We need a flat vacuum suction cup with a screw-in fitting for the robot grippers that lift small pressed steel sheets off a stack. The sheets are flat but oily, they get painted later, and they can lie up to 5 degrees out of level. At 0.7 bar below atmosphere each cup has to hold 34 N, so that it can carry 1.7 kg from above with a safety factor of two. The clear spot on the sheet is a 36 mm circle. Nothing hard may touch the sheet, and if a sheet snags, it must let go before anything comes off the gripper.

The cup screws into the holder we already have: a G1/8 parallel port to ISO 228-1, thread 7 mm deep, with a 15 mm spot face. The fitters tighten to 3 N m with an ordinary spanner. They won't use tape, and they lose loose bits, so it should arrive as one unit. From the spot face to the sheet there's 18 mm at most. Keep it under 20 g, because a gripper carries a lot of them. Our vacuum line has a 2.5 mm bore, and the cup shouldn't be the tightest place in it. The hall runs from 10 to 60 °C. Whatever wears should be changeable by hand at the bench, with no glue or heat.

Plan on 50,000 a year. We're a small shop that turns metal and moulds rubber. You can have one new mould and about 400 press hours a year, and assembly is one person at a bench.

**Design reasoning**

**What the lift asks for**

The payload needs 1.7 kg × 9.81 m/s² × 2 = 33.4 N, so the 34 N rating governs. At 0.07 N/mm² that takes 34 / 0.07 = 486 mm² of suction area, a circle of 24.9 mm. The other load case is tightening: 3 N m on a 9.7 mm thread pulls the stud with about 3000 / (0.2 × 9.73) = 1540 N. That is far more than the lift, so tightening sizes the metal and the lift sizes the rubber.

**1. A single flat skirt**

A bellows would follow a tilted sheet more easily, but it uses up the 18 mm of height and lets the sheet sway. The sheets are flat, and 5 degrees across a 30 mm lip is only 30 × sin 5° = 2.6 mm. One skirt with 3.5 mm of travel covers that.

The lip is 30 mm across. If the skirt lies right down, its top face reaches about 12 + 2 × 9 / cos 30° = 32.8 mm. The rim's lower edge adds 2 × 0.8 × sin 30°, which makes 33.6 mm, inside the 36 mm circle.

**2. Full wall out to the suction circle**

As the skirt flattens, its contact with the sheet moves inward from the edge. I put a heel at 25 mm diameter, which sets the effective area: 491 mm² × 0.07 = 34.4 N. The skirt keeps a wall of about 1.8 mm out to the heel, so that the load doesn't draw the lip in, and then tapers to a 0.8 mm rim. The lip's face has a 0.3 mm land and rises inward at 3 degrees, so the edge touches first and seals early.

**3. Ribs that stop the sheet and let air past**

A smooth underside could lie on the sheet and cut the outer part of the cavity off from the bore. Eight ribs, 0.5 mm high and 1.4 mm wide, run from 5.1 to 9.1 mm radius. The gaps between them add up to about 12 mm², against 7.1 mm² in the 3 mm bore.

The cavity floor is 4 mm above the lip, so the rib faces give the 3.5 mm of travel. The fitting ends 4.5 mm above the lip, which leaves 1.0 mm between metal and sheet when the sheet meets the ribs.

**4. Nitrile rubber, 70 Shore A**

Oil rules out natural rubber. Silicone copes poorly with oil too, and its traces spoil paint. Nitrile stands both the oil and 60 °C.

**5. A snap joint between rubber and metal**

Bonding the rubber to the fitting would hold better, but a worn lip would then scrap the metal as well, and renewal by hand would be impossible. The cup snaps over a headed spigot instead.

- The stem is 7 mm and the neck's bore 6.5 mm, so the rubber is stretched by 8% and seals.
- The head is 9.6 mm with a square back. It reaches under the middle of the neck's wall, so that a pull doesn't roll the neck off. The bearing pressure is 34 N / 29 mm² = 1.2 MPa.
- The thinnest rubber round the head is 1.4 mm. Its conical section of about 48 mm² carries 0.7 MPa.
- The neck is 3.5 mm long on a 3.6 mm stem, so its ledge drops behind the head before the neck meets the hexagon.
- The head's nose is 7.6 mm and the neck's mouth 8.0 mm, so they find each other. The mouth tapers at 20 degrees a side, shallow enough for the head to spread the neck and not fold it in.

**6. A bonded sealing ring that stays on the stud**

A parallel thread doesn't seal by itself. A copper washer would be a loose piece and needs a hard pull to seal. I buy a self-centring G1/8 bonded ring: nitrile in a stainless support ring, 12.8 mm outside.

The seal is 1.5 mm thick and the steel 1.1 mm, so tightening squeezes the rubber by 27% and then stops on metal. That also fixes the installed height. A thin lip on the seal, with an 8.5 mm bore, springs into an 8.4 mm relief behind the thread and keeps the ring captive. The steel faces bear about 1540 N / 11.6 mm² = 133 MPa.

**7. One brass fitting from 13 mm hexagon bar**

The sealing ring needs a seat nearly 13 mm wide, and 13 mm is a common spanner size, so the bar's own flats serve as the hexagon. A 12.9 mm round collar carries the sealing face.

Aluminium would save about 7.5 g, but the 20 g limit doesn't call for it. Free-cutting brass C360 cuts a clean thread and needs no coating. A zinc casting would need a second tool, and the thread and sealing face would still want machining.

The weakest section is the relief, 8.4 mm outside and 3 mm inside: 1540 N / 48 mm² = 32 MPa in tension. With at most 26 MPa of shear from the spanner, the combined stress is about 55 MPa, under half the yield of even soft C360. The seat under the ring is nearer its limit: 133 MPa, where half-hard bar yields from about 170 MPa. An oily thread, with 0.15 in place of 0.2, makes it 177 MPa, so the ring needs a wider steel face or the fitting a harder bar. The stud is 6.5 mm long. With the ring fitted it enters the port by 5.4 mm, with about four full turns of thread.

**Making**

- **Fitting:** sawn from hexagon bar, turned from both ends, then tumbled. Thread and sealing face are cut in one chucking, so that the face is square to the thread.
- **Cup:** compression moulded from weighed preforms. Sixteen cavities at an assumed five minutes a cycle, loading included, need 50,000 / 16 × 5 / 60 = 260 press hours; eight would need 521. The inside has no undercut: the core forms everything up to the neck's throat, and the other plate forms the mouth. The mould parts high on the rim, so that no flash crosses the lip's face.
- **Support ring and seal:** bought as one ring.

There are no cables or hoses; vacuum arrives through the stud.

**Assembly and renewal**

1. Wash the fitting and check the bore for chips.
2. Tear the flash off the cup, clear its throat and inspect the lip.
3. Wet the spigot with water or alcohol, never silicone.
4. Press the cup on in a small hand-lever press, with a soft hollow punch against its floor, which keeps the load off the lip.
5. Push the sealing ring over the thread, its lip trailing, until it springs into the relief.
6. Draw 0.7 bar on a glass plate and measure the leak.

To renew a cup, pull off the old one and repeat steps 3, 4 and 6, pushing the punch by hand.

**Check against the brief**

| Target | Verdict |
|---|---|
| 34 N at 0.7 bar | To be tested; 34.4 N calculated, so practically no margin; if it falls short, the heel must move outward |
| 1.7 kg, factor of two | To be tested; depends on the line above |
| 5 degrees out of level | To be tested; needs 2.6 mm of the 3.5 mm travel |
| 36 mm clear circle | Met, about 33.6 mm with the skirt flat |
| 18 mm from spot face to sheet | Met, 9.5 + 5.5 + 1.1 = 16.1 mm |
| Under 20 g | Met, about 13 g calculated |
| Bore no tighter than 2.5 mm | Met, 3 mm |
| G1/8 port, 3 N m, no tape or loose bits | Met on size (5.4 mm of stud in 7 mm, 12.9 mm collar on 15 mm), without tape or loose bits; 3 N m not shown until ring or bar changes, as an oily thread can load the ring's seat to 177 MPa; ring sizes to be confirmed with the supplier |
| Nothing hard on the sheet | To be tested under a hard press; 1.0 mm clear at the ribs |
| Sheet lets go first | Not shown; the joint must be strengthened, then tested with oil on it |
| Renewal by hand | To be tested |
| 10 to 60 °C | To be tested; holding force at 60 °C is open |
| One new mould, 400 press hours for 50,000 | Met with the cup's mould alone, at 260 hours, if the five-minute cycle holds |
| One person at the bench | Not shown; an assumed 1,700 hours a year leaves 122 s a cup, so the steps must be timed |
| Sheets painted later | To be tested for marks; the mould release must be free of silicone too |

The snap joint is the main trade-off. I estimate that it holds twice the rating when dry, but only about 48 N when oily with the softest, loosest cup. That is above the 34 N lift, but a snagged sheet sealed at the lip's edge can pull with up to 0.07 × 707 = 49.5 N. The joint therefore needs a wider head or a thicker neck before release. A tight cup may need about 75 N to press on even when wetted, which is hard work for one person all day, so step 4 is done in a hand-lever press. The holding force also has no reserve beyond the safety factor, so a leaking line comes straight off the payload. The cup's data sheet must therefore allow lifting only on a gripper with a vacuum switch that blocks the lift until the line reaches 0.7 bar below atmosphere, and have the robot set the sheet down if the vacuum sinks on the way. Whether the grippers have such a switch is still to be asked of the buyer.

design.py (build123d, millimetres) builds the pieces and their assembly, and ends with product, the parts list, where each made piece names the folder of its shop programs. Its other words: bodies: what moves as one, the first standing still; joins: how the copies of a body hold; joints: a tree, each at 0 in the pose drawn; holds_by: the pair that keeps a setting, or hand, or load; order: each copy with the way it comes from, and how far; show: about six seconds of the product at work; stands: false if it is held, hung or bolted down; mounted: what a wall, door or bench holds; flexes: a piece that bends as the hinge; part_of: the larger machine; carries: the load of its use; yearly: how many are made in a year; spec: the ratings, loads, sizes and flows of such a product; turn: leaves its place by turning; tools: tool points with their payload.

FILE: design.py
"""Flat vacuum suction cup, 30 mm, on a brass G1/8 fitting with a captive sealing ring."""
from math import cos, radians, tan

from build123d import *


# Stud: G1/8 A to ISO 228-1
THREAD_D = 9.728
THREAD_CREST_D = 9.62  # the middle of the standard's band: the flat crests clear the port's round roots
THREAD_MINOR_D = 8.566
THREAD_PITCH = 0.907
THREAD_ANGLE = 55
THREAD_TURNS = 6
THREAD_FLAT = THREAD_PITCH / 6
STUD_L = 6.5
TIP_CHAMFER = 0.65  # starts inside the sealing ring's lip, and leads it on
RELIEF_D = 8.4  # centres the sealing ring
RELIEF_L = 1.8  # two pitches
RUN_OUT_ANGLE = 30
BORE_D = 3
BORE_EDGE = 0.05

# Hexagon, and the collar that carries the sealing face
HEX_AF = 13
HEX_H = 5
HEX_EDGE_R = 0.2  # as the bar is drawn
HEX_CHAMFER_ANGLE = 30
COLLAR_D = 12.9
COLLAR_H = 0.5
COLLAR_EDGE_R = 0.15  # leaves the support ring its whole seat

# Spigot that the cup snaps onto: wetted, it goes on by hand, and dry it holds twice the rated force
STEM_D = 7
STEM_L = 3.6
HEAD_D = 9.6  # reaches under the middle of the neck's wall, so that a load doesn't roll the neck off
HEAD_L = 1.4
HEAD_LAND = 0.2
HEAD_LEAD_ANGLE = 40
HEAD_EDGE_R = 0.15
MOUTH_CHAMFER = 0.3

# Cup, as moulded: it overlaps the stem by its squeeze, and its neck swells 0.15 a side once fitted
LIP_D = 30
RIM_H = 0.8
RIM_R = 0.2
SKIRT_ANGLE = 30
NECK_D = 12
NECK_BLEND_R = 2
CUP_H = 9.5
LIP_LAND = 0.3
LIP_ANGLE = 3  # the lip's face rises inward, so that its edge meets the work first
HEEL_D = 25  # the skirt keeps its full wall out to here, so that a load doesn't draw the lip in
HEEL_BLEND_R = 3
FLOOR_D = 12
FLOOR_H = 4
FLOOR_BLEND_R = 2
NECK_BORE_D = 6.5  # seals on the stem, stretched by 8%
NECK_OVERTRAVEL = 0.1  # the ledge drops behind the head before the neck meets the hexagon
NECK_LEAD_L = 2  # its mouth is wider than the spigot's nose
NECK_LEAD_ANGLE = 20  # shallow, so that the head spreads the neck and doesn't fold it in
RIB_COUNT = 8
RIB_W = 1.4
RIB_H = 0.5
RIB_FROM_R = 5.1
RIB_L = 4  # keeps the vacuum open to the heel without lifting the heel off the work

# Sealing ring, bought: a self-centring bonded seal for G1/8, NBR vulcanised into a stainless support ring
SEALING_RING = "self-centring bonded sealing ring G1/8, NBR in stainless steel"
RING_D = 12.8
RING_BORE_D = 12
RING_H = 1.1
RING_EDGE_R = 0.1
SEAL_H = 1.5  # the port squeezes it by 27%, down to the ring
SEAL_D = 11.6
SEAL_BORE_D = 10  # squeezed, the seal fills three quarters of the room inside the ring
SEAL_EDGE_R = 0.1
SEAL_WEB_H = 0.7
SEAL_LIP_D = 8.5  # just under the thread's root, with 0.1 of play on the relief
SEAL_LIP_ANGLE = 45  # a funnel for the stud, and a barb behind its thread
SEAL_LIP_T = 0.12  # folds into the gap of 0.19 between the seal's bore and the thread's crests

# Ratings
VACUUM_BAR = 0.7
HOLDING_N = 34  # that vacuum on an effective circle of 25, with no margin
PAYLOAD_KG = 1.7  # safety factor 2
TILT = 5

# Worked out: the fitting's heights from the hexagon's underside, the others from the lip
HEX_CORNER_R = HEX_AF / 2 / cos(radians(30))
SHOULDER_Z = HEX_H + COLLAR_H
TIP_Z = SHOULDER_Z + STUD_L
SPIGOT_L = STEM_L + HEAD_L
RUN_OUT = (THREAD_CREST_D - RELIEF_D) / 2 * tan(radians(RUN_OUT_ANGLE))
NOSE_D = HEAD_D - 2 * (HEAD_L - HEAD_LAND) * tan(radians(HEAD_LEAD_ANGLE))
NECK_ROOT_Z = RIM_H + (LIP_D - NECK_D) / 2 * tan(radians(SKIRT_ANGLE))
NECK_MIDDLE_Z = (NECK_ROOT_Z + CUP_H) / 2
NECK_MOUTH_D = NECK_BORE_D + 2 * NECK_LEAD_L * tan(radians(NECK_LEAD_ANGLE))
THROAT_Z = CUP_H - NECK_LEAD_L
LEDGE_Z = CUP_H - STEM_L + NECK_OVERTRAVEL
HEEL_Z = ((LIP_D - HEEL_D) / 2 - LIP_LAND) * tan(radians(LIP_ANGLE))
STROKE = FLOOR_H - RIB_H
SEAL_Z = CUP_H + SHOULDER_Z + SEAL_H / 2


def corner(section, r, z):
    """The corner of a half section at radius r and height z."""
    return section.vertices().sort_by_distance((r, z, 0))[0]


def thread_groove():
    """One right-hand turn of the thread's groove, rising from z = 0."""
    root_r, outer_r = THREAD_MINOR_D / 2, (THREAD_D + THREAD_FLAT) / 2
    mouth = THREAD_FLAT + 2 * (outer_r - root_r) * tan(radians(THREAD_ANGLE / 2))
    with BuildPart() as groove:
        with BuildLine() as path:
            Helix(THREAD_PITCH, THREAD_PITCH, root_r)
        with BuildSketch(Plane.XZ):
            Polygon((root_r, -THREAD_FLAT / 2), (outer_r, -mouth / 2), (outer_r, mouth / 2),
                    (root_r, THREAD_FLAT / 2), align=None)
        sweep(path=path.line, is_frenet=True)
    return groove.part


def make_fitting():
    """Stud, collar, hexagon and spigot in one piece; the hexagon's underside is at z = 0."""
    groove = thread_groove()
    with BuildPart() as fitting:
        # Hexagon, its lower corners turned off
        with BuildSketch() as hexagon:
            RegularPolygon(HEX_CORNER_R, 6)
            fillet(hexagon.vertices(), HEX_EDGE_R)
        extrude(amount=HEX_H)
        with BuildSketch(Plane.XZ):
            rise = (HEX_CORNER_R - COLLAR_D / 2) * tan(radians(HEX_CHAMFER_ANGLE))
            Polygon((COLLAR_D / 2, 0), (HEX_CORNER_R, 0), (HEX_CORNER_R, rise), align=None)
        revolve(axis=Axis.Z, mode=Mode.SUBTRACT)
        # Collar
        with BuildSketch(Plane.XY.offset(HEX_H)):
            Circle(COLLAR_D / 2)
        extrude(amount=COLLAR_H)
        fillet(fitting.edges().sort_by(Axis.Z)[-1], COLLAR_EDGE_R)
        # Stud with its relief
        with BuildSketch(Plane.XZ):
            Polygon((0, SHOULDER_Z), (RELIEF_D / 2, SHOULDER_Z), (RELIEF_D / 2, SHOULDER_Z + RELIEF_L),
                    (THREAD_CREST_D / 2, SHOULDER_Z + RELIEF_L + RUN_OUT), (THREAD_CREST_D / 2, TIP_Z), (0, TIP_Z),
                    align=None)
        revolve(axis=Axis.Z)
        chamfer(fitting.edges().sort_by(Axis.Z)[-1], TIP_CHAMFER)
        # Spigot: a lead-in in front, and a square back that carries the load
        with BuildSketch(Plane.XZ) as spigot:
            Polygon((0, 0), (0, -SPIGOT_L), (NOSE_D / 2, -SPIGOT_L), (HEAD_D / 2, -STEM_L - HEAD_LAND),
                    (HEAD_D / 2, -STEM_L), (STEM_D / 2, -STEM_L), (STEM_D / 2, 0), align=None)
            fillet(corner(spigot, HEAD_D / 2, -STEM_L), HEAD_EDGE_R)
        revolve(axis=Axis.Z)
        # Vacuum passage
        with Locations(Plane.YX.offset(SPIGOT_L)):
            CounterSinkHole(BORE_D / 2, BORE_D / 2 + MOUTH_CHAMFER, counter_sink_angle=90)
        chamfer(fitting.edges().group_by(Axis.Z)[-1].sort_by(SortBy.RADIUS)[0], BORE_EDGE)
        # Thread
        with Locations(*[(0, 0, TIP_Z - (turn + 0.5) * THREAD_PITCH) for turn in range(THREAD_TURNS)]):
            add(groove, mode=Mode.SUBTRACT)
    return fitting.part


def support_ribs():
    """Ribs under floor and skirt: the work comes to rest on them, and the air passes between."""
    underside = [(HEAD_D / 2, FLOOR_H), (FLOOR_D / 2, FLOOR_H), (HEEL_D / 2, HEEL_Z)]
    with BuildPart() as ribs:
        with BuildSketch(Plane.XZ) as section:
            Polygon(*[(r, z - RIB_H) for r, z in underside], *[(r, z + RIB_H) for r, z in reversed(underside)],
                    align=None)
            fillet(corner(section, FLOOR_D / 2, STROKE), FLOOR_BLEND_R)
        revolve(axis=Axis.Z)
        with BuildSketch():
            with PolarLocations(RIB_FROM_R + RIB_L / 2, RIB_COUNT, start_angle=180 / RIB_COUNT):
                SlotOverall(RIB_L, RIB_W)
        extrude(amount=CUP_H, mode=Mode.INTERSECT)
    return ribs.part


def make_cup():
    """Neck, skirt and lip in one moulding, relaxed; the lip is at z = 0."""
    ribs = support_ribs()
    with BuildPart() as cup:
        with BuildSketch(Plane.XZ) as section:
            Polygon((LIP_D / 2 - LIP_LAND, 0), (LIP_D / 2, 0), (LIP_D / 2, RIM_H), (NECK_D / 2, NECK_ROOT_Z),
                    (NECK_D / 2, CUP_H), (NECK_MOUTH_D / 2, CUP_H), (NECK_BORE_D / 2, THROAT_Z),
                    (NECK_BORE_D / 2, LEDGE_Z), (HEAD_D / 2, LEDGE_Z), (HEAD_D / 2, FLOOR_H), (FLOOR_D / 2, FLOOR_H),
                    (HEEL_D / 2, HEEL_Z), align=None)
            fillet(corner(section, NECK_D / 2, NECK_ROOT_Z), NECK_BLEND_R)
            fillet(corner(section, LIP_D / 2, RIM_H), RIM_R)
            fillet(corner(section, FLOOR_D / 2, FLOOR_H), FLOOR_BLEND_R)
            fillet(corner(section, HEEL_D / 2, HEEL_Z), HEEL_BLEND_R)
        revolve(axis=Axis.Z)
        add(ribs)
    return cup.part


def make_support_ring():
    """Limits the seal's squeeze and keeps it from spreading; its middle plane is at z = 0."""
    with BuildPart() as ring:
        with BuildSketch():
            Circle(RING_D / 2)
        extrude(amount=RING_H / 2, both=True)
        fillet(ring.edges().filter_by(GeomType.CIRCLE), RING_EDGE_R)
        Hole(RING_BORE_D / 2)
    return ring.part


def make_seal():
    """Face seal, proud of its ring on both sides; its lip points up, and its middle plane is at z = 0."""
    with BuildPart() as seal:
        # Bead
        with BuildSketch():
            Circle(SEAL_D / 2)
            Circle(SEAL_BORE_D / 2, mode=Mode.SUBTRACT)
        extrude(amount=SEAL_H / 2, both=True)
        fillet(seal.edges().filter_by(GeomType.CIRCLE), SEAL_EDGE_R)
        # Web, bonded to the ring; the squeezed bead spreads into the groove on each side of it
        with BuildSketch():
            Circle(RING_BORE_D / 2)
            Circle(SEAL_D / 2, mode=Mode.SUBTRACT)
        extrude(amount=SEAL_WEB_H / 2, both=True)
        # Thin lip: it folds over the thread, springs back in the relief, and keeps the ring centred and captive
        with BuildSketch(Plane.XZ):
            rise = (SEAL_BORE_D - SEAL_LIP_D) / 2 * tan(radians(SEAL_LIP_ANGLE))
            depth = SEAL_LIP_T / cos(radians(SEAL_LIP_ANGLE))
            Polygon((SEAL_BORE_D / 2, -depth), (SEAL_BORE_D / 2, 0), (SEAL_LIP_D / 2, rise),
                    (SEAL_LIP_D / 2, rise - depth), align=None)
        revolve(axis=Axis.Z)
    return seal.part


if __name__ == "__main__":
    assembly = Compound(children=[
        Location((0, 0, CUP_H)) * make_fitting(),  # Fitting-1
        Location((0, 0, 0)) * make_cup(),  # Cup-1
        Location((0, 0, SEAL_Z)) * make_support_ring(),  # Support ring-1
        Location((0, 0, SEAL_Z)) * make_seal(),  # Seal-1
    ])

product = {
    "name": "Flat vacuum suction cup, 30 mm, with G1/8 fitting",
    "yearly": 50000,
    "part_of": "robot's vacuum gripper",
    "stands": False,
    "mounted": ["Fitting-1"],
    "pieces": {
        "Fitting": {"folder": "fitting", "material": "brass C360", "finish": "brass",
                    "threads": [{"male": True, "d": THREAD_D, "pitch": THREAD_PITCH,
                                 "from": [0, 0, TIP_Z], "to": [0, 0, SHOULDER_Z + RELIEF_L]}]},
        "Cup": {"folder": "cup", "material": "rubber NBR", "finish": "black rubber"},  # 70 Shore A
        "Support ring": {"bought": SEALING_RING, "material": "stainless steel 304", "finish": "stainless steel"},
        "Seal": {"bought": SEALING_RING, "material": "rubber NBR", "finish": "black rubber"},
    },
    "bodies": {"fitting": ["Fitting-1", "Support ring-1", "Seal-1"], "lip": ["Cup-1"]},
    "joins": [
        ["Cup-1", "Fitting-1", "snap"],
        ["Seal-1", "Fitting-1", "snap"],
    ],
    # Nothing is driven: the lip tilts to meet the work, and the vacuum draws it in until the work lies on the ribs
    # The skirt flattens, and tilts about any level axis
    "joints": [{"name": "skirt", "type": "turn-slide", "on": "fitting", "moves": "lip",
                "at": [0, 0, NECK_MIDDLE_Z], "axis": [0, 0, 1], "about": [0, 1, 0],
                "range": {"slide": [0, STROKE], "turn": [-TILT, TILT]}, "flexes": "Cup-1", "holds_by": "load"}],
    "tools": [{"on": "Cup-1", "at": [0, 0, 0], "payload_kg": PAYLOAD_KG}],
    "carries": [{"on": ["Cup-1"], "newtons": HOLDING_N}],
    "order": [
        {"put": ["Fitting-1"]},
        {"put": ["Cup-1"], "from": [0, 0, -1], "travel": 10},  # the spigot wetted with water or alcohol
        {"put": ["Support ring-1", "Seal-1"], "from": [0, 0, 1], "travel": 10},
    ],
    "show": [
        {"move": {"skirt.turn": TILT}, "seconds": 0.8},
        {"move": {"skirt.turn": -TILT}, "seconds": 1.2},
        {"move": {"skirt.turn": 0}, "seconds": 0.6},
        {"move": {"skirt.slide": STROKE}, "seconds": 1.2},
        {"move": {"skirt.slide": STROKE}, "seconds": 1},
        {"move": {"skirt.slide": 0}, "seconds": 1.2},
    ],
    "spec": {
        "size": [LIP_D, LIP_D, CUP_H + TIP_Z],
        "grams": 13,
        "mates": [["Fitting-1", "G1/8"]],
        "flows": [{"of": "air", "bar": -VACUUM_BAR, "in": [0, 0, CUP_H - SPIGOT_L + 1],
                   "out": [0, 0, CUP_H + TIP_Z - 1], "bore": BORE_D}],
    },
}
